We keep getting asked for a small brushless AC servo motor by firms that build feed axes for machine tools. It turns a ball screw through a coupling or a toothed belt, starts and reverses all day, and nobody wants to service it. They need 2 N m continuously at standstill, 8 N m in short bursts and 600 W at 3000 rpm, both ways, from the drives they already have. Those have a 600 V DC link and feed block-shaped currents to three phases. They read speed as a voltage that rises with it, and rotor position as three switching signals on a 15 V supply. They can also trip on a hot winding.

It has to bolt onto their existing flange: 80 mm j6 spigot, four M6 screws on a 100 mm circle, plain 14 k6 x 30 shaft end. Keep it within a 105 mm square, 210 mm behind the flange face, 90 mm above the shaft's centre with connectors, and 5 kg. A belt may pull 400 N at the middle of the shaft end, with 100 N of thrust either way, and the bearings should last 20,000 hours at full speed. Their cables end in M23 plugs, six-way for power and twelve-way for signals, and must be able to leave toward the drive end or the rear. Coolant spray and grinding dust are normal, so IP64. Shops get to 40 °C and there's no room for a fan.

Plan on 5,000 a year. We can sell it for about €450, so it should cost us no more than €220 to make. We have our own machining, grinding, presses, winding, impregnation, painting and assembly, and the usual suppliers for castings, forgings, profiles, sintered parts, mouldings, springs, boards, heat treatment and plating.

The designer's answer:

**What the axis asks for**

At 3000 rpm, 600 W is 1.9 N m. The 2 N m at standstill sizes the copper, and the 8 N m peak sizes the current. With no fan, the losses must leave through the skin and the flange, so every watt counts. The belt's 400 N acts 15 mm in front of the flange face and sizes the bearings. The M6 screws behind the flange decide how large the stator can be.

**How much motor fits between the mounting screws**

An M6 head needs a recess in each corner of the body. With a 91 mm square body and 15.5 mm recesses, the metal at a recess ends 44.1 mm from the axis. An 84 mm joint pilot leaves 2.1 mm of wall there, and an 80 mm stator leaves 4.1 mm. A stator of 84 mm would push the pilot to about 88 mm and leave almost no wall. So the stator is 80 mm outside and gets its torque from length.

Ferrite magnets are the cheap option. At about 0.4 T remanence against 1.1 T for samarium-cobalt, they need 2.75 times the stack, 151 mm for 55 mm. That makes the motor about 286 mm long against the 210 allowed. I take samarium-cobalt tiles 4 mm thick and a 55 mm stack.

**Torque, volts and heat**

The rotor has six poles, and nine full-pitch coils fill eighteen slots. Each coil has 88 turns and two phases carry current, so 1,056 conductors work at once. At an estimated 0.67 T over these conductors, 55 mm length and 24.4 mm radius they give 0.95 N m/A. That means 2.1 A for 2 N m and 8.4 A for 8 N m. The back-voltage at 3000 rpm is 0.95 x 314 = 298 V. Peak current through 2 x 6.8 ohms of hot copper adds 114 V, still well under 600 V.

Copper loss at standstill is 2 x 2.1² x 6.8 = 60 W. The flux turns at 150 Hz, where 0.5 mm M400-50A loses about 16 W/kg, or 14 W in 0.9 kg. Sheet of 0.35 mm would save some watts but needs 157 sheets instead of 110. The cost aim decides for 0.5 mm.

**A rotor without skewed magnets**

Skewed tiles would smooth the torque but are dear to grind. Three rows of straight tiles, each turned 6.67 degrees from the next, cover one 20 degree slot pitch. Each row sits on its own sintered core. All three cores are the same piece on one straight key, each using another of its three keyways. At full speed a 12.5 g tile pulls outward with only 27 N, so adhesive and a 0.3 mm glass bandage hold it. The air gap is 0.75 mm. Aluminium rings close both ends and give metal to drill for balancing.

**Frame: a profile between two castings**

A one-piece die-cast body 120 mm long would need about 2 mm of draft per side at one degree, all to be bored away. A sawn 6063-T6 extrusion has no draft, and its bore, screw holes, lightening voids and key groove come with the profile. Sawn ends can cut fingers, so both get a 0.5 mm chamfer all round. A380 pressure die castings close the ends, with 0.5 mm of stock on the machined fits. At 5,000 a year their dies replace much milling. They also break the flange's sharp edges, by 0.5 mm behind the mounting corners and 1.2 mm in front. Facing takes 0.7 mm of that off again at the corners, so a smaller chamfer would all but vanish there.

The stack is shrunk in with 0.09 mm of interference. Aluminium outgrows steel by that much after about 100 K, so the middle 25 mm of the seat is bored to 80.2 mm and filled with epoxy. At 2 MPa its 6,300 mm² holds 12.6 kN, or 500 N m.

Four M4 x 146 screws pull both castings together. At 3 kN each and 0.15 friction they hold about 75 N m at the joint, against 8 N m. Warmed by 70 K, the aluminium stretches them to about 5 kN, so they must be class 10.9.

**Shaft and bearings**

The bearings stand 125.5 mm apart and the belt pulls 28.5 mm in front of the first. The front one carries 400 x 154 / 125.5 = 491 N. The thrust and the 65 N wave spring can add to 165 N. Together they make an equivalent load of about 590 N. A 6203 rated at 9.5 kN gives about 23,000 hours at 3000 rpm; a 6202 gives roughly 13,500. The front bearing is clamped by a steel retainer. The rear 6201 carries 91 N and slides in its seat against the spring, so heat can't jam the shaft. The C45 shaft sees 22 MPa of bending at the 14 mm step. A notch factor of 3 and the peak torque make that about 100 MPa, against some 250 in rotating bending.

**Speed and position signals**

The drives want a voltage, so an encoder would need a converter. A six-pole magnet turning in a small wound stator makes the voltage without brushes. A second magnet switches three Hall latches on a round board, 120 electrical degrees apart. Both magnets sit on one steel hub, whose 4.5 mm collar screens one from the other.

The unit lies behind the rear bearing, where it can be reached and turned. Key, pins and flats set the timing during assembly. The carrier and the board then trim by 3 degrees each way.

**Leads, connectors and sealing**

Phase leads and thermistor leads pass separate grommets in the rear bearing wall. Three PTC beads, one per phase, give the temperature trip. The connectors are bought M23 elbows that swivel on their feet. Leads are crimped straight to the pins, and an earth lead runs to the casting.

A lip seal closes the shaft. O-rings close both housing joints, the feet and the swivels. A flat gasket closes the cover, and soft washers seal the retainer screws.

**Making the small pieces**

Both lamination types are stamped. Slot liners and phase separators are cut on steel-rule dies and formed hot, and slot wedges are cut from a drawn channel. Hub, carrier, rings and clamps are turned.

**Assembly and service**

Weld the stack, line and wind it, wedge, separate, lace and impregnate. Push it into the hot housing from the rear. Build the rotor with the front shield on its bearing, and guide it in from the front. Thread the leads through the rear housing, close it and tighten the four long screws. Fit hub, tachogenerator and board, and trim the last two with the shaft driven. Then come connectors and cover. In service, four M3 screws open the cover and give access to the feedback unit.

**Check against the brief**

- 2 N m continuous and 600 W at 40 °C: to be tested. At 12 W/m²K, about 70 W through 0.07 m² of skin alone means 123 °C, so the customer's flange must take a good share. Its size and temperature must be asked for.
- 8 N m peak: to be tested; the voltage allows it, but 960 W heats the copper by 7 K a second, or two phases by 10 K if the shaft stands still, so the buyer must name the burst length.
- Drive signals and hot-winding trip: provided; voltage and timing to be tested.
- Flange and shaft end: met in size, 80, 100 and 14 x 30 mm; the spigot's j6 must still go on its drawing.
- Square: met, 92 mm of 105. Length: met, 190 mm of 210, or 192 mm with the power connector facing the rear. Height: met, 78.3 mm of 90.
- Mass: met by estimate, 4.4 kg of 5.
- Bearing life under the belt's pull and the thrust: met by fatigue, 23,000 hours against 20,000; grease life when hot is to be worked out and tested.
- M23 cables, both directions: met for plugs under 28 mm across, which the buyer must confirm. The elbows clear their screw heads by only 0.25 mm.
- IP64: to be tested.
- €220: not costed; it must be before release. Die castings, 0.5 mm sheet, straight tiles and one core shape serve it.

Weak spots still open: the front shield's slender die cores will wear and must be exchangeable, and its long screws bear partly on 1.5 mm of metal above the voids, to be worked out at 5 kN. Beside those screws' counterbores the front chamfer leaves only 0.1 mm of face, a sharp edge that must be deburred after machining. The NBR gasket near 100 °C needs an ageing test. The PET insulation gets to about 135 °C, but its class ends at 130 °C, below the beads' 155 °C trip, so a class F laminate must replace it.

design.py (build123d, millimetres) builds the pieces and their assembly, and ends with product, the parts list, where each made piece names the folder of its shop programs. Its other words: bodies: what moves as one, the first standing still; joins: how the copies of a body hold; joints: a tree, each at 0 in the pose drawn; flexible: thin and springy; cables: drawn only; order: each copy with the way it comes from, and how far; show: about six seconds of the product at work; stands: false if it is held, hung or bolted down; mounted: what a wall, door or bench holds; part_of: the larger machine; in_place: wound, tied or threaded where it sits; yearly: how many are made in a year; spec: the ratings, loads, sizes and flows of such a product; drives: what moves each axis; tools: tool points with their payload. Part 1 of 3:

FILE: design.py
"""Brushless AC servo motor: 2 N m, 3000 rpm, six poles, with tachogenerator and Hall rotor position sensor.

The shaft lies along +x and the flange face is x = 0. Each piece is built with its own z along the shaft and its y up;
the connectors are built on their feet, with z up and the mouth toward +x. Turned outlines are lists of (radius, z).
"""
import math
from functools import cache

from build123d import *


# ---- Body
FLANGE = 92
FLANGE_T = 7.5
FLANGE_CORNER_D = 123
FLANGE_FACE_D = 117
FLANGE_EDGE = 1.2  # the front edge's chamfer, of which facing leaves 0.5 at the corners
AXIS_Z = FLANGE / 2
BODY = 91
BODY_REAR = 90
NOTCH = 15.5
EDGE_R = 3
NOTCH_R = 4
HEAD_ROOM = 0.5  # the front shield's recesses are this much wider, for the heads of M6 mounting screws
SEAM = 0.5
SHIELD_L = 25.5
HOUSING_L = 120
REAR_L = 36.5
GASKET_T = 1
GASKET_GAP = 0.8
GASKET_ACROSS = BODY_REAR - 0.4
COVER_L = 7.2
HOUSING_X = -SHIELD_L
REAR_X = HOUSING_X - HOUSING_L
COVER_X = REAR_X - REAR_L - GASKET_GAP
STOCK = 0.5  # left on the die castings' machined faces
DRAFT = 2
CORE_DRAFT = 4
BLEND = 1.5
HAUNCH = 0.8  # the 45 degree foot of the walls inside the castings
ROOM_DRAFT = 1.2
PRESS = 0.04
SLIP = 0.04
GLUE = 0.05

# ---- Flange face: IEC 60072 form IM B5, flange FF100
SPIGOT_D = 80
SPIGOT_H = 3
MOUNT_PCD = 100
MOUNT_D = 7
RECESS_D = 73
RECESS_DEPTH = 5
BOSS_D = 53
LOBE_D = 12.5
RIB_W = 2.8
RIB_R = 1
RIB_SUNK = 1
WEB_T = 2.5
GUTTER = [(36, -RECESS_DEPTH - WEB_T), (37.5, -5.4), (38.4, -5.4), (38.9, -5.9)]  # the room behind the web follows the recess round its corner, which thins the rim
FRONT_BOSS = (46, 9.5)  # the bearing boss and its screw lobes, across
RETAINER_PCD = 48
RETAINER_CBORE_D = 9.5
RETAINER_CBORE_DEPTH = 5.3
RETAINER_LEAD = 10  # cored from behind
SEALING_WASHER = (4.2, 7.9, 1)  # DIN 7603 A 4 x 8
TIE_AT = (40.5, 25)
TIE_CBORE_D = 8
TIE_CBORE_DEPTH = 7
TIE_L = 146
TIE_THREAD_L = 20
TIE_HEAD = dict(d=7, high=4, key=3, socket=2.2)  # as ISO 4762 M4
M4_CLEAR = 4.5
M3_CLEAR = 3.4
M25_CLEAR = 2.7
LABEL_D = 19
LABEL_X = -16
FILM_T = 0.2
PLATE = (70, 36)  # rating plate on the far side
PLATE_R = 2

# ---- Housing joints
PILOT_D = 84
PILOT_L = 6
PILOT_BORE = 79
ORING_CORD = 1.5
ORING_ROOT_D = 81.7
ORING_GROOVE = (2, 4)  # from and to, along the pilot
EXTRUDED_BORE = 78
TIE_HOLE_D = 5
RELIEF_D = 81  # keeps the housing 3 from the end turns
KEY = dict(wide=3, high=1.2, radius=0.5, play=0.2)  # a tab on each lamination, in a groove of the extrusion or of the tacho carrier
BOND = dict(d=80.2, long=25, ramp=2)  # the middle of the stator's seat holds epoxy, which carries the stack when heat has eased the shrink fit
VOID = ((24.7, 40.2, 3.2), (17, 42, 1.7))  # the two ends (x, y, radius) of a lightening void
# The cored voids in the front shield's lobes: their common outline, and for each kind its turn, its inner side and its floor
SHIELD_VOID = [(39.7, 16.6), (40.8, 15.5), (42.2, 15.5), (43.2, 16.5), (43.2, 26.3), (41.8, 27.7)]
TIE_VOID = (0, [(39.2, 27.7), (37.8, 26.3), (37.8, 22)], -TIE_CBORE_DEPTH - 1.5)  # narrow, so that the tie screw's head bears beside it
PLAIN_VOID = (90, [(35.8, 27.7), (34.8, 26.7), (35.2, 25)], -7)

# ---- Bearings and seal: ISO 15 deep-groove bearings (bore, outside, width)
FRONT_BEARING = (17, 40, 12)
REAR_BEARING = (12, 32, 10)
BEARING_FIT = 0.01  # m5 journals
FLOAT = 0.02  # the rear seat is 32 G7, so that the outer ring always slides
FRONT_BEARING_X = -7.5 - FRONT_BEARING[2]
RETAINER = (34, 58, 6)
RETAINER_PILOT = (FRONT_BEARING[1] + 0.1, 1.5)  # the recess that centres the retainer on the outer ring
FRONT_BOSS_X = FRONT_BEARING_X + RETAINER_PILOT[1] + 0.2  # the boss stays clear, so that the retainer clamps the outer ring
SEAL = (17, 25, 4)
SEAL_X = -0.3 - SEAL[2]
CIRCLIP = (1.75, 1.2)  # wide and thick: a ring SW 17 without lugs, which passes the seal's bore
CIRCLIP_GROOVE = (16.4, 1.3)
SPRING = (25, 31.5, 0.35)  # bore, outside, strip
SPRING_ROOM = 2
SPRING_SEAT = -0.5
REAR_BEARING_X = REAR_X + SPRING_SEAT + SPRING_ROOM

# ---- Stator
SLOTS = 18
POLES = 6
SLOT_ANGLE = 360 / SLOTS
SHEET_T = 0.5
STATOR = dict(outside=80, bore=49.5, opening=1.8, lip=25.6, bottom=35, tooth=4.2, sheets=110)
STATOR_TURN = 10
SHRINK_FIT = 0.09
STACK_L = STATOR["sheets"] * SHEET_T
STACK_FRONT_X = -56
STACK_REAR_X = STACK_FRONT_X - STACK_L
STACK_MID_X = STACK_FRONT_X - STACK_L / 2
WELD_GROOVES = 6
WELD_GROOVE_D = 3
LINER_T = 0.25
LINER_L = STACK_L + 6
WEDGE = dict(t=0.5, leg=3.5, radius=0.3)  # a channel whose legs lap inside the liner's
COIL = dict(inside=26.6, outside=37.4, high=20, gap=0.35)  # the room that the end turns take, and the gap where two of them cross
COIL_SPAN = 360 / POLES
OVERHANG = 7  # degrees that an end turn runs past the middle of its slots
CROSSING = COIL_SPAN / 2 - SLOT_ANGLE  # degrees from a coil's first slot to where it is as high as the coil outside it
SEPARATOR = dict(t=LINER_T, arc=40, low=7.7, high=19.5, tongue=4.5, tongue_low=5.5)  # heights above the stack
LACING = dict(t=0.5, arc=2)
LINK = dict(d=0.9, radius=37.2, heights=(13.6, 14.6, 15.6))  # the sleeved links between the coils, round the front end turns
THERMISTOR = (2.2, 5)
THERMISTOR_SLEEVE = dict(d=2.8, long=11, buried=8)
SENSED = (3, 4, 5)  # the coils that hold a thermistor, one of each phase

# ---- Rotor
SHAFT_END = (14, 30)  # IEC 60072 shaft end, 14 k6 x 30
CENTRE_HOLE = dict(thread=5, deep=13, drilled=17, cone_d=8)  # DIN 332 form D, M5
SHOULDER_D = 22
COLLAR = (26, 6)
CORE_BORE = 22
NECK_D = 17
TAIL_D = 10
TAIL_X = -166
TAIL_THREAD = dict(thread=4, deep=11, drilled=14, cone_d=6)
ROTOR_D = 48
BANDAGE_T = 0.3
MAGNET_T = 4
MAGNET_ARC = 54
MAGNET_ROWS = 3
MAGNET_L = STACK_L / MAGNET_ROWS
MAGNET_OD = ROTOR_D - 2 * BANDAGE_T
CORE_D = MAGNET_OD - 2 * MAGNET_T - 2 * GLUE
STAGGER = SLOT_ANGLE / MAGNET_ROWS  # from row to row, for a skew of one slot
KEYWAY_ANGLE = 120 + STAGGER  # each row of the core sits on another of its three keyways
CORE_RIB = (1.9, 1.2)  # wide and high, between the tiles
ROTOR_KEY = dict(wide=4, high=4, long=45, in_shaft=2.5, in_hub=1.8, play=0.2)  # DIN 6885 A 4 x 4 x 45
TIMING_PIN = (2.5, 6, 0.5)  # ISO 8752 spring pin: diameter, length, wall
HUB_PIN = dict(x=-148, deep=3.5, play=0.05)  # in line with the key
RING_T = 5

# ---- Rear housing and cover
WALL_T = 5  # bearing wall
ROOM = dict(flat=41.5, lobe=26.5, boss=37.5, step=16.5)  # half sizes of the feedback room at its mouth
REAR_BOSS_D = 41
REAR_BOSS_H = SPRING_SEAT + SPRING_ROOM + REAR_BEARING[2] + 1
HUB_WAY_D = 20
WINDOW = dict(radius=34, width=4.8, start=50, arc=29)  # lead windows
GROMMET = dict(bore=3, squeeze=0.2, collar=6.2, collar_t=1)
SEAT = (54, 27)  # the connectors' machined seat, wide and long
SEAT_RIBS = ((0, 13.4), (-24.4, 6.2))  # place and width of the ribs that take the connectors' screws
LEAD_HOLE_D = 14
LEAD_HOLE_DEEP = 12.5
EARTH_AT = (27, 30)  # radius and angle
EARTH_H = 5
EARTH_BOSS_D = 9.6
SPOT_FACE_D = 10
LOCK_WASHER = (4.3, 8, 0.5)  # DIN 6798 A 4.3, pressed flat
COVER_AT = (41.3, -21)  # the screws stand like a pinwheel, one to each side
COVER_NOTCH = dict(d=7.5, throat=5.5, deep=4.2)
COVER_T = 3
COVER_STOP = dict(at=(41.8, -26.5), d=4)  # a stud beside each screw sets the gasket's squeeze
COVER_LIP = dict(gap=0.5, wide=2, high=2.8)
THREAD_DEEP = dict(tie=(10, 13), cover=(7.5, 9.5), foot=(5.8, 6.6))  # tapped and drilled

# ---- Feedback unit
TACHO = dict(outside=50, bore=27, opening=1.2, lip=14.2, bottom=21, tooth=1.8, sheets=20)
TACHO_L = TACHO["sheets"] * SHEET_T
TACHO_REAR_X = -166.5
TACHO_COIL = dict(inside=14.4, outside=22.2, high=6, gap=0.3)
TACHO_TURN = -10
TACHO_KEY_PLAY = 0.05
TACHO_BOND = dict(d=50.2, land=5, ramp=0.5)  # the stack's seat is tight on a land at its shoulder; in front of that it holds epoxy
TACHO_MAGNET = (19, 26, 0.8 * TACHO_L)
TACHO_MAGNET_X = TACHO_REAR_X + (TACHO_L - TACHO_MAGNET[2]) / 2
HALL_MAGNET = (16, 25, 3)
TACHO_FLAT, HALL_FLAT = 8.75, 6.5  # from the axis to the flat in each magnet's bore, which lies under the middle of a north pole
HUB_L = 29
HUB_X = REAR_BEARING_X - HUB_L
HUB_NOSE_D = NECK_D
HUB_SCREEN_D = 25
HUB_FLOOR = 4
CARRIER = dict(flange=60, flange_t=3.5, outside=56, bore=46, long=27.5)
CARRIER_SUNK = 2
CARRIER_PIN = (28.3, TACHO_TURN - 90)  # radius and angle of the pin that clocks the carrier
CARRIER_NOTCH = dict(root=26.4, radius=2.1, deep=4)
TRIM = 3  # degrees each way that the carrier turns against the motor, and the board against the carrier
CARRIER_X = REAR_X - WALL_T + CARRIER_SUNK
CLAMP = dict(head=11, head_t=2, foot=7, grip=0.4)  # grip: the foot is short by twice the tolerances, so the clamp always tips onto its heel and bears on the carrier
CLAMP_WASHER = (3.2, 7, 0.6)  # DIN 6796 conical spring washer, pressed flat
CLAMP_SEAT_DEEP = 0.5
CLAMP_R = 34
BOARD_D = 58
BOARD_T = 1.6
BOARD_HOLE_D = 10
BOARD_PCD = 51
BOARD_SCREW_ANGLES = (30, 150, 270)
BOARD_THREAD_DEEP = (6, 8)
BOARD_SLOT_L = M25_CLEAR + round(BOARD_PCD * math.radians(TRIM), 1)
BOARD_NOTCH = dict(x=-18.5, wide=11, radius=1.5)  # open to the rim, for the tachogenerator's leads
BOARD_X = CARRIER_X - CARRIER["long"] - BOARD_T
HALL_R = (HALL_MAGNET[0] + HALL_MAGNET[1]) / 4
HALL_ANGLES = [260 + k * 240 / POLES for k in range(3)]  # 120 electrical degrees apart, each behind a tooth: 30 electrical degrees from a slot
HALL_LATCH = (2.9, 1.3, 1.1)  # SOT-23, without its legs
SOCKET = dict(pitch=2, ends=6, back=-4.4, mouth=5, high=6.4, deep=6)  # Molex DuraClik 502352 side-entry headers
PLUG_OUT = 5
HARNESS_SOCKET = dict(pins=9, at=(0, 13), faces=90)
TACHO_SOCKET = dict(pins=4, at=(-11, 0), faces=180)

# ---- Connectors: M23 x 1 angled receptacles that swivel on their flanges
CONNECTOR_X = -158
CONNECTOR_Y = 14
FOOT = 25
FOOT_T = 3
FOOT_HOLES = 19.8
FOOT_SPIGOT = (14, 17.9, 8)  # bore, outside, height
SWIVEL_SEAL = dict(bore=16, cord=1, root=16.4, groove=(1.3, 2.7))  # heights above the flange
SWIVEL_PRESS = 0.05  # on the land between the two grooves: it turns at about 6 N m, and earths the elbow
SWIVEL_RING = dict(bore=17, outside=18.8, t=0.9, root=16, groove=(5.5, 6.5))
SWIVEL_RELIEF = (22.8, 1.7)  # diameter and height: the elbow's corners pass over the screw heads
FOOT_ORING_D = 18
FOOT_GROOVE = (2.1, 1.15)  # wide and deep
ELBOW_AF = 22
ELBOW_CORNER = 5.6
ELBOW_H = 32
ELBOW_BORE = 18
BARREL_Z = 20
BARREL_D = 23
BARREL_BORE = 19.5
ELBOW_COLLAR = (25.5, 15, 18.5)  # diameter, from, to
SIGNAL = dict(neck=22, thread=30, mouth=32, face=23.5, tips=29.5, pin=1, back=11)  # back: where the crimp barrels begin
POWER = dict(neck=25, thread=32, mouth=34, face=25, tips=33.5, pin=2, back=17.5)  # the live crimp barrels lie sunk in the insert, clear of the earthed elbow
INSERT_BACK = 13
PIN_CIRCLE_R = 5.8


# ---- Sketches and places that several pieces share
def polar(radius, angle):
    return radius * math.cos(math.radians(angle)), radius * math.sin(math.radians(angle))


def slope(rise, run):
    return math.degrees(math.atan2(rise, run))


def tan(angle):
    return math.tan(math.radians(angle))


def corners(x, y):
    return [(x, y), (-x, y), (-x, -y), (x, -y)]


MOUNT_HOLES = [polar(MOUNT_PCD / 2, 45 + 90 * k) for k in range(4)]
RETAINER_HOLES = [polar(RETAINER_PCD / 2, 90 * k) for k in range(4)]
TIE_HOLES = corners(*TIE_AT)
COVER_HOLES = [(s * x, s * y) for s in (1, -1) for x, y in (COVER_AT, (-COVER_AT[1], COVER_AT[0]))]
CLAMP_HOLES = [(CLAMP_R, 0), (-CLAMP_R, 0)]
BOARD_HOLES = [polar(BOARD_PCD / 2, a) for a in BOARD_SCREW_ANGLES]
FOOT_SCREWS = [(CONNECTOR_X + dx, side * CONNECTOR_Y + dy) for side in (-1, 1) for dx, dy in corners(FOOT_HOLES / 2, FOOT_HOLES / 2)]
SIGNAL_PINS = [polar(PIN_CIRCLE_R, 30 + 40 * k) for k in range(9)] + [polar(2.1, 30 + 120 * k) for k in range(3)]
POWER_PINS = [polar(PIN_CIRCLE_R, 54 + 72 * k) for k in range(5)] + [(0, 0)]


def rounded(points, plane=Plane.XY):
    """A closed outline through (x, y) or (x, y, corner radius)."""
    with BuildSketch(plane) as outline:
        Polygon(*[p[:2] for p in points], align=None)
        for x, y, radius in (p for p in points if len(p) > 2):
            fillet(outline.vertices().sort_by_distance((x, y, 0))[0], radius)
    return outline.sketch


def turned(points):
    """Half a section through the z axis, for revolve."""
    return rounded(points, Plane.XZ)


def drafted(sketch, amount, angle):
    """A sketch extruded up or down z, narrowing by an angle of draft."""
    solids = []
    for face in sketch.faces():
        with BuildPart() as part:
            extrude(face, amount=amount, dir=(0, 0, 1))
            draft(part.faces().filter_by(Plane.XY, reverse=True), Plane(face.center(), z_dir=(0, 0, amount)), angle)
        solids += part.solids()
    return solids


def blended(sketch, amount, angle):
    """Drafted pockets with a blend round each floor."""
    return [pocket.fillet(BLEND, floor_edges(pocket, amount)) for pocket in drafted(sketch, amount, angle)]


def haunched(sketch, amount, angle):
    """Drafted pockets with a haunch round each floor."""
    return [pocket.chamfer(HAUNCH, None, floor_edges(pocket, amount)) for pocket in drafted(sketch, amount, angle)]


def floor_edges(pocket, amount):
    return pocket.faces().sort_by(Axis.Z, reverse=amount > 0)[0].edges()


def four_ways(quarter):
    """A quarter of an outline, mirrored into all four quadrants."""
    half = quarter + [(-x, y, r) for x, y, r in quarter[::-1]]
    return half + [(-x, -y, r) for x, y, r in half]


def body_corners(across, wider=0):
    """The square with four recessed corners."""
    flat, lobe, grown = across / 2, across / 2 - NOTCH - wider, (across - BODY) / 2
    return four_ways([(flat, lobe, EDGE_R + grown), (lobe, lobe, NOTCH_R - grown + 2 * wider), (lobe, flat, EDGE_R + grown)])


def body_outline(across, z, wider=0):
    return rounded(body_corners(across, wider), Plane.XY.offset(z))


def room_corners(inset=0):
    """The feedback room, which keeps the wall even and leaves bosses for the tie and cover screws."""
    flat, lobe, boss, step = (ROOM[k] - inset for k in ("flat", "lobe", "boss", "step"))
    side = [(flat, step, 2), (boss, step, 1.8), (boss, lobe, 2.4)]
    right = side + [(lobe, lobe, 6.5)] + [(y, x, r) for x, y, r in side[::-1]]
    left = [(-lobe, flat, 2.5), (-lobe, lobe, 6.5)] + [(-x, y, r) for x, y, r in side[::-1]]
    return right + left + [(-x, -y, r) for x, y, r in right + left]


def voids():
    """Four pear-shaped voids in the upper and lower lobes."""
    (x0, y0, r0), (x1, y1, r1) = VOID
    way, spread = slope(y1 - y0, x1 - x0), math.degrees(math.acos((r0 - r1) / math.hypot(x1 - x0, y1 - y0)))
    big = [Vector(x0, y0) + polar(r0, way + a) for a in (spread, 180, -spread)]
    small = [Vector(x1, y1) + polar(r1, way + a) for a in (-spread, 0, spread)]
    with BuildSketch() as sketch:
        with BuildLine():
            ThreePointArc(*big)
            Line(big[2], small[0])
            ThreePointArc(*small)
            Line(small[2], big[0])
        make_face()
        mirror(about=Plane.YZ)
        mirror(about=Plane.XZ)
    return sketch.sketch


def round_a_boss(z, boss_r, wall_r, lobes, lobe_r, ribs=()):
    """The room between a wall and a boss with round lobes (radius, count, angle), parted by ribs at the given angles."""
    with BuildSketch(Plane.XY.offset(z)) as room:
        Circle(wall_r)
        Circle(boss_r, mode=Mode.SUBTRACT)
        with PolarLocations(*lobes):
            Circle(lobe_r, mode=Mode.SUBTRACT)
        for angle in ribs:
            Rectangle(3 * wall_r, RIB_W, rotation=angle, mode=Mode.SUBTRACT)
        fillet([v for v in room.vertices() if min(abs(v.X), abs(v.Y)) > 0.1], 2.2)
    return room.sketch


def cored_hole(d, deep):
    """A cored lead for a hole of this size, from the stock on its face at z = 0 down, with stock at its side and floor."""
    with BuildPart() as core:
        with BuildSketch(Plane.XY.offset(STOCK)):
            Circle(d / 2 - STOCK / 2)
        extrude(amount=-deep, taper=CORE_DRAFT)
        chamfer(core.edges().filter_by(GeomType.CIRCLE).sort_by(Axis.Z)[0], STOCK)
    return core.part


def tap_drill(thread):
    return {2.5: 2.05, 3: 2.5, 4: 3.3, 5: 4.2}[thread]


@cache
def tapped_hole(thread, deep, drilled):
    """A blind tapped hole from z = 0 down, with the drill's point."""
    core = tap_drill(thread) / 2
    with BuildPart() as hole:
        revolve(turned([(0, 0), (thread / 2, 0), (thread / 2, -deep), (core, -deep), (core, -drilled), (0, -drilled - core / tan(70))]), Axis.Z)
    return hole.part


def pilot_outline(face, way):
    """The centring pilot of an end casting, with its O-ring groove and lead-in, from the joint face to its tip."""
    r, root = (PILOT_D - SLIP) / 2, ORING_ROOT_D / 2
    steps = [(r, 0), (r, ORING_GROOVE[0]), (root, ORING_GROOVE[0]), (root, ORING_GROOVE[1]), (r, ORING_GROOVE[1]), (r, PILOT_L - 0.5), (r - 0.5, PILOT_L)]
    return [(radius, face + way * along) for radius, along in steps]


def cast_joint_face(face, way, wider=0):
    """A seam's chamfer, the stock on the joint face, and the pilot as a solid disc."""
    r, root, tip = PILOT_D / 2 + STOCK, face + way * STOCK, face + way * (STOCK + PILOT_L)
    with BuildPart() as joint:
        add(drafted(body_outline(BODY, face - way * SEAM, wider), way * SEAM, 45))
        add(drafted(body_outline(BODY - 2 * SEAM, face, wider), way * STOCK, DRAFT))
        revolve(turned([(0, root), (r + 0.45, root), (r + 0.1, root + way * 0.35), (r - 0.1, tip), (0, tip)]), Axis.Z)
    return joint.part


# ---- Front shield
OUTSIDE_R = 65  # beyond every corner
SHIELD_FACE = [(OUTSIDE_R, -0.3 * (OUTSIDE_R - FLANGE_FACE_D / 2)), (FLANGE_FACE_D / 2, 0), (SPIGOT_D / 2, 0), (SPIGOT_D / 2, SPIGOT_H - 0.7),
               (SPIGOT_D / 2 - 0.7, SPIGOT_H), (RECESS_D / 2 - 1, SPIGOT_H)]
SHIELD_WAIST_D = SEAL[1] - 3  # the shoulder behind the seal
SHIELD_WAIST_T = 1
SHIELD_SEAL_BORE = [(SEAL[1] / 2 + 0.3, 0), (SEAL[1] / 2, -0.3), (SEAL[1] / 2, SEAL_X), (SHIELD_WAIST_D / 2, SEAL_X)]
SHIELD_BEARING_BORE = [(FRONT_BEARING[1] / 2 + 0.3, FRONT_BOSS_X), (FRONT_BEARING[1] / 2, FRONT_BOSS_X + 0.5), (FRONT_BEARING[1] / 2, FRONT_BEARING_X + FRONT_BEARING[2]),
                       (RETAINER[0] / 2, FRONT_BEARING_X + FRONT_BEARING[2]), (RETAINER[0] / 2, SEAL_X - SHIELD_WAIST_T), (SHIELD_WAIST_D / 2, SEAL_X - SHIELD_WAIST_T)]


@cache
def front_shield_casting():
    """Pressure die casting, parted at the back of the flange."""
    floor, boss_end, tip, top = -RECESS_DEPTH - WEB_T, FRONT_BOSS_X - STOCK, -SHIELD_L - STOCK - PILOT_L, SPIGOT_H + STOCK
    lobes = (RETAINER_PCD / 2, len(RETAINER_HOLES))
    with BuildPart() as casting:
        with BuildSketch(Plane.XY.offset(-FLANGE_T), mode=Mode.PRIVATE) as flange:
            Rectangle(FLANGE, FLANGE)
            Circle(FLANGE_CORNER_D / 2, mode=Mode.INTERSECT)
            fillet(flange.vertices(), EDGE_R)
        add(drafted(flange.sketch, FLANGE_T + STOCK, 1.5))
        chamfer(casting.faces().sort_by(Axis.Z)[-1].edges(), FLANGE_EDGE + STOCK)
        chamfer(casting.faces().sort_by(Axis.Z)[0].edges(), SEAM)
        # The back edge is broken at the four corners only; between them the body carries the flange's sides on
        with BuildSketch(Plane.XY.offset(-FLANGE_T), mode=Mode.PRIVATE) as sides:
            for turn in (0, 90):
                Rectangle(FLANGE, FLANGE - 2 * (NOTCH + 2), rotation=turn)
        add(drafted(sides.sketch, 2 * SEAM, 1.5))
        length = SHIELD_L - SEAM - FLANGE_T
        add(drafted(body_outline(FLANGE, -FLANGE_T, HEAD_ROOM), -length, slope((FLANGE - BODY) / 2, length)))
        add(cast_joint_face(-SHIELD_L, -1, HEAD_ROOM))
        # Spigot
        spigot = SPIGOT_D / 2 + STOCK
        revolve(turned([(0, STOCK), (spigot + 0.6, STOCK), (spigot + 0.1, STOCK + 0.5), (spigot, top), (0, top)]), Axis.Z)
        # Recess round the boss, whose four screw lobes are tied to the wall by ribs
        wall = RECESS_D / 2 - SPIGOT_H * tan(CORE_DRAFT)
        revolve(turned([(0, top), (RECESS_D / 2, top), (wall, STOCK), (0, STOCK)]), Axis.Z, mode=Mode.SUBTRACT)
        add(blended(round_a_boss(STOCK, BOSS_D / 2, wall, lobes, LOBE_D / 2), -RECESS_DEPTH - STOCK, CORE_DRAFT), mode=Mode.SUBTRACT)
        root = RIB_W / 2 + (RECESS_DEPTH - RIB_SUNK - HAUNCH) * tan(CORE_DRAFT)
        flank = [(RIB_W / 2, -RIB_SUNK, RIB_R), (root, HAUNCH - RECESS_DEPTH), (root + 2 * HAUNCH, -HAUNCH - RECESS_DEPTH)]
        rib = extrude(rounded(flank + [(-y, *rest) for y, *rest in flank[::-1]], Plane.YZ.offset(BOSS_D / 2)), amount=(RECESS_D - BOSS_D) / 2, dir=(1, 0, 0), mode=Mode.PRIVATE)
        with PolarLocations(0, len(RETAINER_HOLES)):
            add(rib)
        # Room behind the web, and the lobed bearing boss in it
        revolve(turned([(0, floor), *GUTTER, (PILOT_BORE / 2, tip), (0, tip)]), Axis.Z, mode=Mode.SUBTRACT)
        with BuildSketch(Plane.XY.offset(boss_end), mode=Mode.PRIVATE) as boss:
            Circle(FRONT_BOSS[0] / 2)
            with PolarLocations(*lobes):
                Circle(FRONT_BOSS[1] / 2)
            fillet([v for v in boss.vertices() if min(abs(v.X), abs(v.Y)) > 0.1], 2.2)
        add(drafted(boss.sketch, floor - boss_end, -DRAFT))
        chamfer(casting.faces().filter_by(Plane.XY).filter_by_position(Axis.Z, floor - 0.1, floor + 0.1).sort_by(SortBy.AREA)[-1].inner_wires()[0].edges(), HAUNCH)
        # Voids in the lobes
        for turn, inner_side, end in (TIE_VOID, PLAIN_VOID):
            with BuildSketch(Plane.XY.offset(-SHIELD_L - STOCK).rotated((0, 0, turn)), mode=Mode.PRIVATE) as cores:
                Polygon(*SHIELD_VOID, *inner_side, align=None)
                mirror(about=Plane.YZ)
                mirror(about=Plane.XZ)
            add(haunched(cores.sketch, SHIELD_L + STOCK + end, ROOM_DRAFT), mode=Mode.SUBTRACT)
        # Cored bore and counterbores
        seal, waist, relief, seat = (d / 2 - STOCK for d in (SEAL[1], SHIELD_WAIST_D, RETAINER[0], FRONT_BEARING[1]))
        step, shoulder = SEAL_X - SHIELD_WAIST_T - STOCK, FRONT_BEARING_X + FRONT_BEARING[2] - STOCK
        revolve(turned([(0, STOCK), (seal + 0.2, STOCK), (seal, SEAL_X + 2 * HAUNCH), (waist, SEAL_X + STOCK / 2), (waist, step), (relief - HAUNCH, step), (relief - 0.1, step - HAUNCH),
                        (relief, shoulder), (seat - HAUNCH, shoulder), (seat - 0.25, shoulder - HAUNCH), (seat + 0.25, boss_end), (0, boss_end)]), Axis.Z, mode=Mode.SUBTRACT)
        for places, d, deep in ((TIE_HOLES, TIE_CBORE_D, TIE_CBORE_DEPTH), (RETAINER_HOLES, RETAINER_CBORE_D, RETAINER_CBORE_DEPTH)):
            with Locations(places):
                add(cored_hole(d, deep), mode=Mode.SUBTRACT)
        with Locations([Location((x, y, FRONT_BOSS_X), (180, 0, 0)) for x, y in RETAINER_HOLES]):
            add(cored_hole(M4_CLEAR, RETAINER_LEAD), mode=Mode.SUBTRACT)
    return casting.part


def make_front_shield():
    with BuildPart() as shield:
        add(front_shield_casting())
        # Flange face, spigot, boss and seal bore
        revolve(turned(SHIELD_FACE + [(RECESS_D / 2 - 1, 0)] + SHIELD_SEAL_BORE + [(0, SEAL_X), (0, 5), (OUTSIDE_R, 5)]), Axis.Z, mode=Mode.SUBTRACT)
        # Joint face, pilot and bearing seat
        tip, inside = -SHIELD_L - PILOT_L, PILOT_BORE / 2 - 2
        revolve(turned([(OUTSIDE_R, -SHIELD_L)] + pilot_outline(-SHIELD_L, -1) + [(inside, tip), (inside, FRONT_BOSS_X)] + SHIELD_BEARING_BORE
                       + [(SHIELD_WAIST_D / 2, SEAL_X), (0, SEAL_X), (0, tip - 2), (OUTSIDE_R, tip - 2)]), Axis.Z, mode=Mode.SUBTRACT)
        with Locations(MOUNT_HOLES):
            Hole(MOUNT_D / 2, FLANGE_T + 1)
        with Locations(TIE_HOLES):
            Hole(TIE_CBORE_D / 2, TIE_CBORE_DEPTH)
            Hole(M4_CLEAR / 2, SHIELD_L + 1)
        with Locations(RETAINER_HOLES):
            Hole(RETAINER_CBORE_D / 2, RETAINER_CBORE_DEPTH)
            Hole(M4_CLEAR / 2, SHIELD_L)
    return shield.part


# ---- Stator housing
def housing_mouth(face, way):
    """The recess for a pilot, with a 20 degree lead-in for its O-ring."""
    return [(PILOT_D / 2 + 0.4, face), (PILOT_D / 2, face + way * 1.1), (PILOT_D / 2, face + way * (PILOT_L + 1))]


STACK_SHOULDER = STACK_FRONT_X - HOUSING_X
HOUSING_FRONT_BORE = housing_mouth(0, -1) + [(RELIEF_D / 2, -PILOT_L - 1), (RELIEF_D / 2, STACK_SHOULDER + 3), (EXTRUDED_BORE / 2, STACK_SHOULDER + 1.5)]
HOUSING_REAR_BORE = housing_mouth(-HOUSING_L, 1) + [(RELIEF_D / 2, PILOT_L + 1 - HOUSING_L), (RELIEF_D / 2, STACK_SHOULDER - STACK_L - 4),
                                                    (STATOR["outside"] / 2, STACK_SHOULDER - STACK_L - 2), (STATOR["outside"] / 2, STACK_SHOULDER), (EXTRUDED_BORE / 2, STACK_SHOULDER)]


BOND_BAND = [(radius / 2, STACK_MID_X - HOUSING_X + z) for radius, z in (
    (STATOR["outside"], -BOND["long"] / 2 - BOND["ramp"]), (BOND["d"], -BOND["long"] / 2), (BOND["d"], BOND["long"] / 2), (STATOR["outside"], BOND["long"] / 2 + BOND["ramp"]))]


def key(core, play=0):
    """A lamination's tab on +x, or with play its groove."""
    with BuildSketch() as tab:
        with Locations((core["outside"] / 2 + KEY["high"] + play, 0)):
            RectangleRounded(4, KEY["wide"] + 2 * play, KEY["radius"], align=(Align.MAX, Align.CENTER))
    return tab.sketch


def housing_section():
    with BuildSketch() as section:
        add(body_outline(BODY, 0))
        Circle(EXTRUDED_BORE / 2, mode=Mode.SUBTRACT)
        add(voids(), mode=Mode.SUBTRACT)
        add(key(STATOR, KEY["play"]), rotation=STATOR_TURN, mode=Mode.SUBTRACT)
        with Locations(TIE_HOLES):
            Circle(TIE_HOLE_D / 2, mode=Mode.SUBTRACT)
    return section.sketch


def make_stator_housing():
    with BuildPart() as housing:
        extrude(housing_section(), amount=HOUSING_L, dir=(0, 0, -1))
        chamfer([edge for end in housing.faces().filter_by(Plane.XY) for edge in end.outer_wire().edges()], SEAM)
        # Pilot recesses and stator seat
        revolve(turned([(0, 0)] + HOUSING_FRONT_BORE + HOUSING_REAR_BORE[::-1] + [(0, -HOUSING_L)]), Axis.Z, mode=Mode.SUBTRACT)
        revolve(turned(BOND_BAND), Axis.Z, mode=Mode.SUBTRACT)
    return housing.part


TIE_OUTLINE = [(0, TIE_HEAD["high"]), (TIE_HEAD["d"] / 2 - 0.4, TIE_HEAD["high"]), (TIE_HEAD["d"] / 2, TIE_HEAD["high"] - 0.4), (TIE_HEAD["d"] / 2, 0), (2.2, 0), (2, -0.2)]


def make_tie_screw():
    with BuildPart() as screw:
        revolve(turned(TIE_OUTLINE + [(2, -TIE_L), (0, -TIE_L)]), Axis.Z)
        with BuildSketch(Plane.XY.offset(TIE_HEAD["high"])):
            RegularPolygon(TIE_HEAD["key"] / 2, 6, major_radius=False)
        extrude(amount=-TIE_HEAD["socket"], mode=Mode.SUBTRACT)
    return screw.part


# ---- Rear housing
CARRIER_SEAT = CARRIER_X - REAR_X
REAR_SEAT_R = (REAR_BEARING[1] + FLOAT) / 2
REAR_BEARING_BORE = [(REAR_SEAT_R + 0.5, REAR_BOSS_H), (REAR_SEAT_R, REAR_BOSS_H - 0.8), (REAR_SEAT_R, SPRING_SEAT), (HUB_WAY_D / 2, SPRING_SEAT), (HUB_WAY_D / 2, CARRIER_SEAT)]
REAR_CARRIER_RECESS = [(CARRIER["flange"] / 2 + 0.3, -WALL_T), (CARRIER["flange"] / 2, 0.3 - WALL_T), (CARRIER["flange"] / 2, CARRIER_SEAT)]
SEAT_Y = BODY / 2
SEAT_STOCK = 0.7  # at the seat's front edge; the draft leaves half of it at the back
REAR_GATE_Z = (SPRING_SEAT + CARRIER_SEAT) / 2  # the narrowest place of the bore


def window(z, width, start=0):
    with BuildSketch(Plane.XY.offset(z)) as kidney:
        SlotArc(CenterArc((0, 0), WINDOW["radius"], start, WINDOW["arc"], mode=Mode.PRIVATE), width)
    return kidney.sketch


WINDOW_STARTS = (WINDOW["start"], 180 - WINDOW["start"] - WINDOW["arc"])


@cache
def rear_housing_casting():
    """Pressure die casting, parted just behind its front face."""
    mouth, depth, top, tip = -REAR_L - STOCK, REAR_L + STOCK - WALL_T, REAR_BOSS_H + STOCK, PILOT_L + STOCK
    rib_h, length = EARTH_H - RIB_SUNK, REAR_L - 2 * SEAM
    side_draft = slope((BODY - BODY_REAR) / 2, length)
    with BuildPart() as casting:
        add(drafted(body_outline(BODY, -SEAM), -length, side_draft))
        add(drafted(body_outline(BODY_REAR, SEAM - REAR_L), -SEAM - STOCK, 15))
        add(cast_joint_face(0, 1))
        # Seat for the connectors
        with BuildSketch(Plane.XY.offset(-SEAM), mode=Mode.PRIVATE) as pad:
            with Locations((0, SEAT_Y + SEAT_STOCK)):
                Rectangle(SEAT[0] - 0.4, 2, align=(Align.CENTER, Align.MAX))
        add(drafted(pad.sketch, SEAM - SEAT[1], side_draft))
        # Feedback room, with ribs under the connector screws
        add(haunched(rounded(room_corners(), Plane.XY.offset(mouth)), depth, ROOM_DRAFT), mode=Mode.SUBTRACT)
        with BuildSketch(Plane.XY.offset(-WALL_T), mode=Mode.PRIVATE) as ribs:
            for x, wide in SEAT_RIBS:
                with Locations((x, ROOM["boss"] - 0.3)):
                    RectangleRounded(wide, 7, BLEND, align=(Align.CENTER, Align.MIN))
        add(drafted(ribs.sketch, WALL_T - SEAT[1] + 1, ROOM_DRAFT))
        # Bearing boss and earth boss, tied to the pilot by six ribs
        wall, boss = PILOT_BORE / 2 - HAUNCH, REAR_BOSS_D / 2 + HAUNCH
        revolve(turned([(0, tip), (PILOT_BORE / 2, tip), (wall + 0.7, rib_h + 0.5), (wall + 0.2, rib_h), (0, rib_h)]), Axis.Z, mode=Mode.SUBTRACT)
        revolve(turned([(0, top), (REAR_BOSS_D / 2 - 0.2, top), (boss - 0.7, rib_h + 0.5), (boss - 0.2, rib_h), (0, rib_h)]), Axis.Z)
        add(haunched(round_a_boss(rib_h, boss, wall, (EARTH_AT[0] - 1.5, 1, EARTH_AT[1]), EARTH_BOSS_D / 2 + 2, (30, 90, 150)), -rib_h, CORE_DRAFT), mode=Mode.SUBTRACT)
        with BuildSketch(Plane.XY.offset(rib_h)):
            with Locations(polar(*EARTH_AT)):
                Circle(EARTH_BOSS_D / 2)
        extrude(amount=RIB_SUNK + STOCK, taper=CORE_DRAFT)
        # Cored bore, carrier recess and lead windows
        seat, waist, recess = (d / 2 - STOCK for d in (REAR_BEARING[1], HUB_WAY_D, CARRIER["flange"]))
        revolve(turned([(0, top), (seat + 0.25, top), (seat - 0.3, SPRING_SEAT + STOCK + HAUNCH), (seat - 0.3 - HAUNCH, SPRING_SEAT + STOCK), (waist + 0.1, SPRING_SEAT + STOCK),
                        (waist, REAR_GATE_Z), (waist + 0.1, CARRIER_SEAT - STOCK), (recess - 1, CARRIER_SEAT - STOCK), (recess + STOCK, -WALL_T), (0, -WALL_T)]), Axis.Z, mode=Mode.SUBTRACT)
        for start in WINDOW_STARTS:
            for reach in (SEAM, SEAM - WALL_T):
                add(drafted(window(-SEAM, WINDOW["width"], start), reach, -CORE_DRAFT), mode=Mode.SUBTRACT)
    return casting.part


def make_rear_housing():
    top, inside = REAR_BOSS_H + 2, PILOT_BORE / 2 - 1
    with BuildPart() as housing:
        add(rear_housing_casting())
        # Joint face, pilot and bearing seat; gasket face and carrier recess
        revolve(turned([(OUTSIDE_R, 0)] + pilot_outline(0, 1) + [(inside, PILOT_L), (inside, REAR_BOSS_H)] + REAR_BEARING_BORE + [(0, CARRIER_SEAT), (0, top), (OUTSIDE_R, top)]), Axis.Z, mode=Mode.SUBTRACT)
        revolve(turned([(0, -WALL_T)] + REAR_CARRIER_RECESS + [(0, CARRIER_SEAT)]), Axis.Z, mode=Mode.SUBTRACT)
        split(bisect_by=Plane.XY.offset(-REAR_L))
        split(bisect_by=Plane.XZ.offset(-SEAT_Y))
        with Locations(TIE_HOLES):
            add(tapped_hole(4, *THREAD_DEEP["tie"]), mode=Mode.SUBTRACT)
        with Locations([Location((x, y, -REAR_L), (180, 0, 0)) for x, y in COVER_HOLES]):
            add(tapped_hole(3, *THREAD_DEEP["cover"]), mode=Mode.SUBTRACT)
        with Locations([(x, y, -WALL_T) for x, y in CLAMP_HOLES]):
            Hole(SPOT_FACE_D / 2, CLAMP_SEAT_DEEP)
            Hole(3 / 2, WALL_T + 1)
        with Locations(polar(*CARRIER_PIN)):
            Hole(TIMING_PIN[0] / 2, WALL_T)
        with Locations((*polar(*EARTH_AT), EARTH_H)):
            Cylinder(SPOT_FACE_D / 2, STOCK, align=(Align.CENTER, Align.CENTER, Align.MIN), mode=Mode.SUBTRACT)
            Hole(4 / 2, EARTH_H + WALL_T)
        # Lead holes and screws of the connectors
        with Locations([Location((side * CONNECTOR_Y, SEAT_Y, CONNECTOR_X - REAR_X), (-90, 0, 0)) for side in (-1, 1)]):
            Hole(LEAD_HOLE_D / 2, LEAD_HOLE_DEEP)
        with Locations([Location((y, SEAT_Y, x - REAR_X), (-90, 0, 0)) for x, y in FOOT_SCREWS]):
            add(tapped_hole(2.5, *THREAD_DEEP["foot"]), mode=Mode.SUBTRACT)
    return housing.part


def make_lead_grommet():
    """It flares with its window, which holds it between flare and collar."""
    with BuildPart() as grommet:
        extrude(window(0, GROMMET["collar"]), amount=GROMMET["collar_t"], dir=(0, 0, 1))
        add(drafted(window(0, WINDOW["width"] + GROMMET["squeeze"]), -WALL_T, -CORE_DRAFT))
        extrude(window(0, GROMMET["bore"]), amount=WALL_T, both=True, mode=Mode.SUBTRACT)
    return grommet.part


# ---- Rear cover and its gasket
def make_rear_cover():
    lip = COVER_LIP
    with BuildPart() as cover:
        add(drafted(body_outline(BODY_REAR, 0), -COVER_L, DRAFT))
        fillet(cover.faces().sort_by(Axis.Z)[0].edges(), 1)
        # Locating lip and pocket
        add(drafted(rounded(room_corners(lip["gap"])), lip["high"], CORE_DRAFT))
        chamfer(cover.faces().filter_by(Plane.XY).filter_by_position(Axis.Z, -0.1, 0.1)[0].inner_wires()[0].edges(), 0.4)
        add(haunched(rounded(room_corners(lip["gap"] + lip["wide"]), Plane.XY.offset(lip["high"])), COVER_T - COVER_L - lip["high"], CORE_DRAFT), mode=Mode.SUBTRACT)
        with BuildSketch():
            with PolarLocations(0, 4), Locations(COVER_STOP["at"]):
                Circle(COVER_STOP["d"] / 2)
        extrude(amount=GASKET_GAP, taper=2 * CORE_DRAFT)
        # Screw notches, open to the sides
        with BuildSketch(Plane.XY.offset(-COVER_L), mode=Mode.PRIVATE) as notches:
            with PolarLocations(0, 4), Locations(COVER_AT):
                Circle(COVER_NOTCH["d"] / 2)
                Rectangle(6, COVER_NOTCH["throat"], align=(Align.MIN, Align.CENTER))
        add(drafted(notches.sketch, COVER_NOTCH["deep"], CORE_DRAFT), mode=Mode.SUBTRACT)
        with BuildSketch(Plane.XY.offset(COVER_NOTCH["deep"] - COVER_L)):
            with Locations(COVER_HOLES):
                Circle(M3_CLEAR / 2 + 0.2)
        extrude(amount=COVER_L - COVER_NOTCH["deep"], taper=CORE_DRAFT, mode=Mode.SUBTRACT)
    return cover.part


def make_cover_gasket():
    """NBR of 50 Shore A, squeezed by a fifth; it runs inside the screws and stop studs."""
    with BuildPart() as gasket:
        with BuildSketch():
            add(body_outline(GASKET_ACROSS, 0))
            add(rounded(room_corners()), mode=Mode.SUBTRACT)
            with PolarLocations(0, 4), Locations((COVER_AT[0] - M3_CLEAR / 2, COVER_AT[1] + M3_CLEAR / 2)):
                RectangleRounded(NOTCH, NOTCH, M3_CLEAR / 2, align=(Align.MIN, Align.MAX), mode=Mode.SUBTRACT)
        extrude(amount=GASKET_T)
    return gasket.part


def make_red_dot():
    with BuildPart() as dot:
        with BuildSketch():
            Circle(LABEL_D / 2)
        extrude(amount=FILM_T)
    return dot.part


def make_rating_plate():
    with BuildPart() as plate:
        with BuildSketch():
            RectangleRounded(*PLATE, PLATE_R)
        extrude(amount=FILM_T)
    return plate.part


# ---- Shaft and rotor
RING_FRONT_X = STACK_FRONT_X + RING_T
RING_REAR_X = STACK_REAR_X - RING_T
CIRCLIP_X = FRONT_BEARING_X + FRONT_BEARING[2]
END_R, FRONT_JOURNAL_R, REAR_JOURNAL_R = ((d + BEARING_FIT) / 2 for d in (SHAFT_END[0], FRONT_BEARING[0], REAR_BEARING[0]))
CORE_SEAT_R = (CORE_BORE + PRESS) / 2
TAIL_R = (TAIL_D - 0.02) / 2
KEY_FLOOR = CORE_BORE / 2 - ROTOR_KEY["in_shaft"]
HUB_PIN_FLOOR = TAIL_D / 2 - HUB_PIN["deep"]
SHAFT_DRIVE_END = [(END_R - 1, SHAFT_END[1]), (END_R, SHAFT_END[1] - 1), (END_R, 0), (FRONT_JOURNAL_R - 0.3, 0), (FRONT_JOURNAL_R, -0.6), (FRONT_JOURNAL_R, FRONT_BEARING_X),
                   (SHOULDER_D / 2 - 0.3, FRONT_BEARING_X), (SHOULDER_D / 2, FRONT_BEARING_X - 0.3), (SHOULDER_D / 2, RING_FRONT_X + COLLAR[1]),
                   (COLLAR[0] / 2 - 0.5, RING_FRONT_X + COLLAR[1]), (COLLAR[0] / 2, RING_FRONT_X + COLLAR[1] - 0.5), (COLLAR[0] / 2, RING_FRONT_X)]
SHAFT_TAIL_END = [(TAIL_R - 0.5, TAIL_X), (TAIL_R, TAIL_X + 0.5), (TAIL_R, REAR_BEARING_X + 0.5), (REAR_JOURNAL_R - 0.3, REAR_BEARING_X + 0.5), (REAR_JOURNAL_R, REAR_BEARING_X + 1.1),
                  (REAR_JOURNAL_R, REAR_BEARING_X + REAR_BEARING[2]), (NECK_D / 2 - 0.3, REAR_BEARING_X + REAR_BEARING[2]), (NECK_D / 2, REAR_BEARING_X + REAR_BEARING[2] + 0.3),
                  (NECK_D / 2, RING_REAR_X - 2), (CORE_SEAT_R - 0.5, RING_REAR_X - 2), (CORE_SEAT_R, RING_REAR_X - 0.5), (CORE_SEAT_R, RING_FRONT_X)]


def make_shaft():
    groove_r, groove_w = CIRCLIP_GROOVE[0] / 2, CIRCLIP_GROOVE[1]
    with BuildPart() as shaft:
        revolve(turned([(0, SHAFT_END[1])] + SHAFT_DRIVE_END + SHAFT_TAIL_END[::-1] + [(0, TAIL_X)]), Axis.Z)
        revolve(turned([(groove_r, CIRCLIP_X), (groove_r + 1, CIRCLIP_X), (groove_r + 1, CIRCLIP_X + groove_w), (groove_r, CIRCLIP_X + groove_w)]), Axis.Z, mode=Mode.SUBTRACT)
        for hole, place in ((CENTRE_HOLE, Location((0, 0, SHAFT_END[1]))), (TAIL_THREAD, Location((0, 0, TAIL_X), (180, 0, 0)))):
            with Locations(place):
                add(tapped_hole(hole["thread"], hole["deep"], hole["drilled"]), mode=Mode.SUBTRACT)
                Cone(0, hole["cone_d"] / 2, hole["cone_d"] / 2 / tan(30), align=(Align.CENTER, Align.CENTER, Align.MAX), mode=Mode.SUBTRACT)
        # The keyseat and the pin's hole lie in one line, which times the feedback hub to the rotor's poles
        with BuildSketch(Plane.ZX.offset(KEY_FLOOR)):
            with Locations((STACK_MID_X, 0)):
                SlotOverall(ROTOR_KEY["long"], ROTOR_KEY["wide"])
        extrude(amount=ROTOR_KEY["high"], mode=Mode.SUBTRACT)
        with BuildSketch(Plane.ZX.offset(HUB_PIN_FLOOR)):
            with Locations((HUB_PIN["x"], 0)):
                Circle(TIMING_PIN[0] / 2)
        extrude(amount=TIMING_PIN[1], mode=Mode.SUBTRACT)
    return shaft.part


def ring(bore, outside, long, edge=0):
    """A plain ring on z = 0, with its edges chamfered."""
    with BuildPart() as part:
        with BuildSketch():
            Circle(outside / 2)
            Circle(bore / 2, mode=Mode.SUBTRACT)
        extrude(amount=long)
        if edge:
            chamfer(part.edges().filter_by(GeomType.CIRCLE), edge)
    return part.part


RING_EDGE = 0.5


def rotor_core_outline():
    """Six ribs place the tiles; a pole's middle lies on +y."""
    with BuildSketch() as outline:
        Circle(CORE_D / 2)
        with PolarLocations(CORE_D / 2, POLES):
            RectangleRounded(2 * CORE_RIB[1], CORE_RIB[0], 0.3)
    return outline.sketch


def rotor_core_bore(d):
    with BuildSketch() as bore:
        Circle(d / 2)
        for k in (-1, 0, 1):
            with PolarLocations(CORE_BORE / 2 + ROTOR_KEY["in_hub"], 1, 90 + k * KEYWAY_ANGLE):
                RectangleRounded(ROTOR_KEY["high"], ROTOR_KEY["wide"] + ROTOR_KEY["play"], 0.25, align=(Align.MAX, Align.CENTER))
    return bore.sketch


def make_rotor_core():
    """One of three rows."""
    with BuildPart() as core:
        with BuildSketch():
            add(rotor_core_outline())
            add(rotor_core_bore(CORE_BORE), mode=Mode.SUBTRACT)
        extrude(amount=MAGNET_L)
        with Locations((0, 0, MAGNET_L)):
            Cone(CORE_BORE / 2, CORE_BORE / 2 + RING_EDGE, RING_EDGE, align=(Align.CENTER, Align.CENTER, Align.MAX), mode=Mode.SUBTRACT)
    return core.part


def make_balancing_ring():
    return ring(CORE_BORE, MAGNET_OD, RING_T, RING_EDGE)

def make_rotor_magnet():
    inside, outside = MAGNET_OD / 2 - MAGNET_T, MAGNET_OD / 2
    with BuildPart() as magnet:
        revolve(turned([(inside, GLUE), (outside, GLUE), (outside, MAGNET_L - GLUE), (inside, MAGNET_L - GLUE)]), Axis.Z, MAGNET_ARC)
    return magnet.part


def make_rotor_bandage():
    return ring(MAGNET_OD, ROTOR_D, STACK_L + RING_T)


RETAINER_RECESS = [(RETAINER_PILOT[0] / 2 + 0.3, RETAINER[2]), (RETAINER_PILOT[0] / 2, RETAINER[2] - 0.3), (RETAINER_PILOT[0] / 2, RETAINER[2] - RETAINER_PILOT[1])]


def make_bearing_retainer():
    with BuildPart() as retainer:
        add(ring(*RETAINER))
        revolve(turned([(0, RETAINER[2])] + RETAINER_RECESS + [(0, RETAINER_RECESS[-1][1])]), Axis.Z, mode=Mode.SUBTRACT)
        with Locations(RETAINER_HOLES):
            Hole(4 / 2, RETAINER[2])
    return retainer.part


# ---- Laminations, insulation and coils
def slot_corners(core, inset=0, lip=None):
    """A round-bottomed slot between parallel teeth, lying on +x: one side's two ends, and the bottom's centre and radius."""
    sin, cos = polar(1, SLOT_ANGLE / 2)[::-1]
    centre = (core["bottom"] + core["tooth"] / 2) / (1 + sin)
    radius, lip = core["bottom"] - centre - inset, lip or core["lip"]
    return (lip, (lip * sin - core["tooth"] / 2 - inset) / cos), (centre - radius * sin, radius * cos), centre, radius


def pear(near, far, tip, plane=Plane.XY):
    """A section with a flat front, two straight sides and a round back."""
    with BuildSketch(plane) as section:
        with BuildLine():
            Polyline(far, near, (near[0], -near[1]), (far[0], -far[1]))
            ThreePointArc((far[0], -far[1]), (tip, 0), far)
        make_face()
    return section.sketch


def slot(core, inset=0, lip=None, plane=Plane.XY):
    near, far, centre, radius = slot_corners(core, inset, lip)
    return pear(near, far, centre + radius, plane)


def lamination(core, grooves):
    """A welded stack has grooves; a bonded one has none."""
    with BuildPart() as sheet:
        with BuildSketch():
            Circle((core["outside"] + SHRINK_FIT) / 2)
            Circle(core["bore"] / 2, mode=Mode.SUBTRACT)
            with PolarLocations(0, SLOTS):
                add(slot(core), mode=Mode.SUBTRACT)
            with PolarLocations(core["bore"] / 2, SLOTS):
                Rectangle(4, core["opening"], mode=Mode.SUBTRACT)
            add(key(core))
            if grooves:
                with PolarLocations(core["outside"] / 2, grooves, start_angle=SLOT_ANGLE / 2):
                    Circle(WELD_GROOVE_D / 2, mode=Mode.SUBTRACT)
        extrude(amount=SHEET_T)
    return sheet.part


def make_stator_lamination():
    return lamination(STATOR, WELD_GROOVES)


def make_tacho_lamination():
    return lamination(TACHO, 0)


LINER_LIP = STATOR["lip"] + GLUE
WEDGE_INSET = 2 * GLUE + LINER_T


def make_slot_liner():
    with BuildPart() as liner:
        with BuildSketch():
            add(slot(STATOR, GLUE, LINER_LIP))
            add(slot(STATOR, GLUE + LINER_T, LINER_LIP - 1), mode=Mode.SUBTRACT)
        extrude(amount=LINER_L / 2, both=True)
    return liner.part


def wedge_section(grown=0):
    """The channel that shuts a slot on +x, or grown the room that the coil leaves for it."""
    t, radius = WEDGE["t"] + grown, WEDGE["radius"] - grown
    outer, inner = (Vector(slot_corners(STATOR, WEDGE_INSET + d, LINER_LIP + d)[0]) for d in (-grown, t))
    tip = outer + polar(WEDGE["leg"] + 2 * grown, SLOT_ANGLE / 2)
    inner_tip = tip + polar(t + grown, SLOT_ANGLE / 2 - 90)
    side = [(outer.X, outer.Y, WEDGE["radius"] + t), (tip.X, tip.Y), (inner_tip.X, inner_tip.Y), (inner.X, inner.Y, radius)]
    return rounded(side[::-1] + [(x, -y, *r) for x, y, *r in side])


def make_slot_wedge():
    with BuildPart() as wedge:
        extrude(wedge_section(), amount=LINER_L / 2, both=True)
    return wedge.part


def end_turn(room, angle):
    """An end turn at an angle from its first slot: its middle's radius, its thickness, and its underside and top above the stack.
    It winds outward, so that each coil laps over the next."""
    whole = COIL_SPAN + 2 * OVERHANG
    rate = (room["outside"] - room["inside"] + room["gap"]) / (whole + 2 * SLOT_ANGLE)
    thick, t = rate * 2 * SLOT_ANGLE - room["gap"], (2 * angle - COIL_SPAN) / whole
    return room["inside"] + thick / 2 + rate * (angle + OVERHANG), thick, room["high"] * (0.45 - 0.25 * t * t), room["high"] * (1 - 0.3 * t * t - 0.25 * t ** 4)


def coil(core, room, length, inset, lip):
    """One full-pitch coil, about the middle of the stack: two sides in their slots and two end turns."""
    straight, head = length / 2 + 0.16 * room["high"], length / 2 + 0.39 * room["high"]
    with BuildPart() as half:
        for k in range(9):
            angle = k * (COIL_SPAN + 2 * OVERHANG) / 8 - OVERHANG
            radius, thick, low, high = end_turn(room, angle)
            with BuildSketch(Plane.XZ.rotated((0, 0, angle))):
                with Locations((radius, (length + low + high) / 2)):
                    RectangleRounded(thick, high - low, 0.3 * min(thick, high - low))
        loft()
        for angle in (0, COIL_SPAN):
            plane = Plane.XY.rotated((0, 0, angle))
            radius, thick = end_turn(room, angle)[:2]
            wide = radius * tan(4)
            extrude(slot(core, inset, lip, plane), amount=straight, dir=(0, 0, 1))
            loft([slot(core, inset, lip, plane.offset(straight)).face(),
                  pear((radius - 0.3 * thick, wide), (radius + 0.15 * thick, wide), radius + 0.3 * thick, plane.offset(head)).face()], ruled=True)
        mirror(about=Plane.XY)
    return half.part


@cache
def make_stator_coil():
    with BuildPart() as wound:
        add(coil(STATOR, COIL, STACK_L, WEDGE_INSET, LINER_LIP + WEDGE["t"] + GLUE))
        for angle in (0, COIL_SPAN):
            extrude(wedge_section(GLUE).rotate(Axis.Z, angle), amount=LINER_L / 2 + GLUE, both=True, mode=Mode.SUBTRACT)
    return wound.part


def make_sensed_coil():
    """The same coil, its rear end turn parted round a thermistor."""
    radius, _, _, high = end_turn(COIL, COIL_SPAN / 2)
    with BuildPart() as wound:
        add(make_stator_coil())
        with Locations(Location((*polar(radius, COIL_SPAN / 2), -STACK_L / 2 - high), (180, 0, 0))):
            Hole(THERMISTOR_SLEEVE["d"] / 2, THERMISTOR_SLEEVE["buried"])
    return wound.part


def make_tacho_coil():
    return coil(TACHO, TACHO_COIL, TACHO_L, GLUE, TACHO["lip"] + 0.3)


def between_coils(angle):
    """The middle of the gap outside an end turn."""
    radius, thick = end_turn(COIL, angle)[:2]
    return radius + (thick + COIL["gap"]) / 2


SEPARATOR_ARC = Edge.make_three_point_arc(*[polar(between_coils(a), a) for a in (CROSSING - SEPARATOR["arc"] / 2, CROSSING, CROSSING + SEPARATOR["arc"] / 2)])
SEPARATOR_R = SEPARATOR_ARC.radius
SEPARATOR_SWEEP = math.degrees(SEPARATOR_ARC.length / SEPARATOR_R)


def make_phase_separator():
    """A curved leaf about +x, with a tongue that reaches down between the coils' legs."""
    tongue = math.degrees(SEPARATOR["tongue"] / SEPARATOR_R)
    with BuildPart() as leaf:
        for sweep, low in ((SEPARATOR_SWEEP, SEPARATOR["low"]), (tongue, SEPARATOR["tongue_low"])):
            with BuildSketch(Plane.XZ.rotated((0, 0, -sweep / 2))):
                with Locations((SEPARATOR_R, low)):
                    Rectangle(SEPARATOR["t"], SEPARATOR["high"] - low, align=(Align.CENTER, Align.MIN))
            revolve(axis=Axis.Z, revolution_arc=sweep)
    return leaf.part


def lacing(links):
    """One stitch on +x, round two crossing end turns and their separator; at the front it takes in the links too."""
    radius, thick, low, high = end_turn(COIL, CROSSING)
    middle, inner = between_coils(CROSSING), radius - thick / 2 - GLUE
    outer, beyond = 2 * middle - inner, LINK["radius"] + LINK["d"] / 2 + GLUE
    bulge = [(beyond, LINK["heights"][0] - 0.5), (beyond, LINK["heights"][-1] + 0.5)] if links else [(outer, high - 0.3)]
    bundle = [(inner, low + 0.3), (middle, SEPARATOR["tongue_low"] - 0.2), (outer, low + 0.3), *bulge, (middle, SEPARATOR["high"] + 0.2), (inner, high - 0.3)]
    with BuildPart() as stitch:
        with BuildSketch(Plane.XZ.rotated((0, 0, -LACING["arc"] / 2))):
            Polygon(*bundle, align=None)
            offset(amount=LACING["t"])
            Polygon(*bundle, align=None, mode=Mode.SUBTRACT)
        revolve(axis=Axis.Z, revolution_arc=LACING["arc"])
    return stitch.part


def make_front_lacing():
    return lacing(links=True)


def make_rear_lacing():
    return lacing(links=False)


SLEEVE_WALL = (THERMISTOR_SLEEVE["d"] - THERMISTOR[0]) / 2


def make_thermistor_sleeve():
    """A cap that is shut at z = 0 and open toward -z."""
    down = (Align.CENTER, Align.CENTER, Align.MAX)
    with BuildPart() as cap:
        Cylinder(THERMISTOR_SLEEVE["d"] / 2, THERMISTOR_SLEEVE["long"], align=down)
        fillet(cap.edges().sort_by(Axis.Z)[-1], SLEEVE_WALL)
        with Locations((0, 0, -SLEEVE_WALL)):
            Cylinder(THERMISTOR[0] / 2, THERMISTOR_SLEEVE["long"], align=down, mode=Mode.SUBTRACT)
    return cap.part


def make_thermistor():
    with BuildPart() as bead:
        Cylinder(THERMISTOR[0] / 2, THERMISTOR[1], align=(Align.CENTER, Align.CENTER, Align.MAX))
        fillet(bead.edges().filter_by(GeomType.CIRCLE), 0.2)
    return bead.part


# ---- Feedback unit
HUB_SCREEN = (HALL_MAGNET[2], TACHO_MAGNET_X - HUB_X)
HUB_NOSE = [(HUB_NOSE_D / 2 - 0.3, HUB_L), (HUB_NOSE_D / 2, HUB_L - 0.3), (HUB_NOSE_D / 2, HUB_SCREEN[1] + TACHO_MAGNET[2] + 1),
            (TACHO_MAGNET[0] / 2 - 0.5, HUB_SCREEN[1] + TACHO_MAGNET[2] + 1), (TACHO_MAGNET[0] / 2 - GLUE, HUB_SCREEN[1] + TACHO_MAGNET[2] + 0.5), (TACHO_MAGNET[0] / 2 - GLUE, HUB_SCREEN[1]),
            (HUB_SCREEN_D / 2 - 0.3, HUB_SCREEN[1]), (HUB_SCREEN_D / 2, HUB_SCREEN[1] - 0.3), (HUB_SCREEN_D / 2, HUB_SCREEN[0])]
HUB_BACK = [(HALL_MAGNET[0] / 2 - 0.4, 0), (HALL_MAGNET[0] / 2 - GLUE, 0.4), (HALL_MAGNET[0] / 2 - GLUE, HUB_SCREEN[0])]
HUB_BORE = [(TAIL_D / 2 + 0.5, HUB_L), (TAIL_D / 2, HUB_L - 0.5), (TAIL_D / 2, HUB_FLOOR), (M4_CLEAR / 2, HUB_FLOOR), (M4_CLEAR / 2, 0)]


HUB_FLATS = [(HALL_FLAT - GLUE, 0, HUB_SCREEN[0]), (TACHO_FLAT - GLUE, HUB_SCREEN[1], HUB_L)]  # height, from, to
HUB_SLOT = dict(wide=TIMING_PIN[0] + HUB_PIN["play"], end=HUB_PIN["x"] - HUB_X - 1)  # end: the centre of its round end


def make_feedback_hub():
    """The slot for the shaft's pin and the flats for both magnets all lie on +y."""
    with BuildPart() as hub:
        revolve(turned(HUB_NOSE + HUB_BACK[::-1] + HUB_BORE[::-1]), Axis.Z)
        for height, start, end in HUB_FLATS:
            with Locations((0, height, start)):
                Box(HUB_SCREEN_D, HUB_SCREEN_D, end - start, align=(Align.CENTER, Align.MIN, Align.MIN), mode=Mode.SUBTRACT)
        with BuildSketch(Plane.ZX):
            with Locations((HUB_L, 0)):
                SlotCenterToCenter(2 * (HUB_L - HUB_SLOT["end"]), HUB_SLOT["wide"])
        extrude(amount=HUB_NOSE_D, mode=Mode.SUBTRACT)
    return hub.part
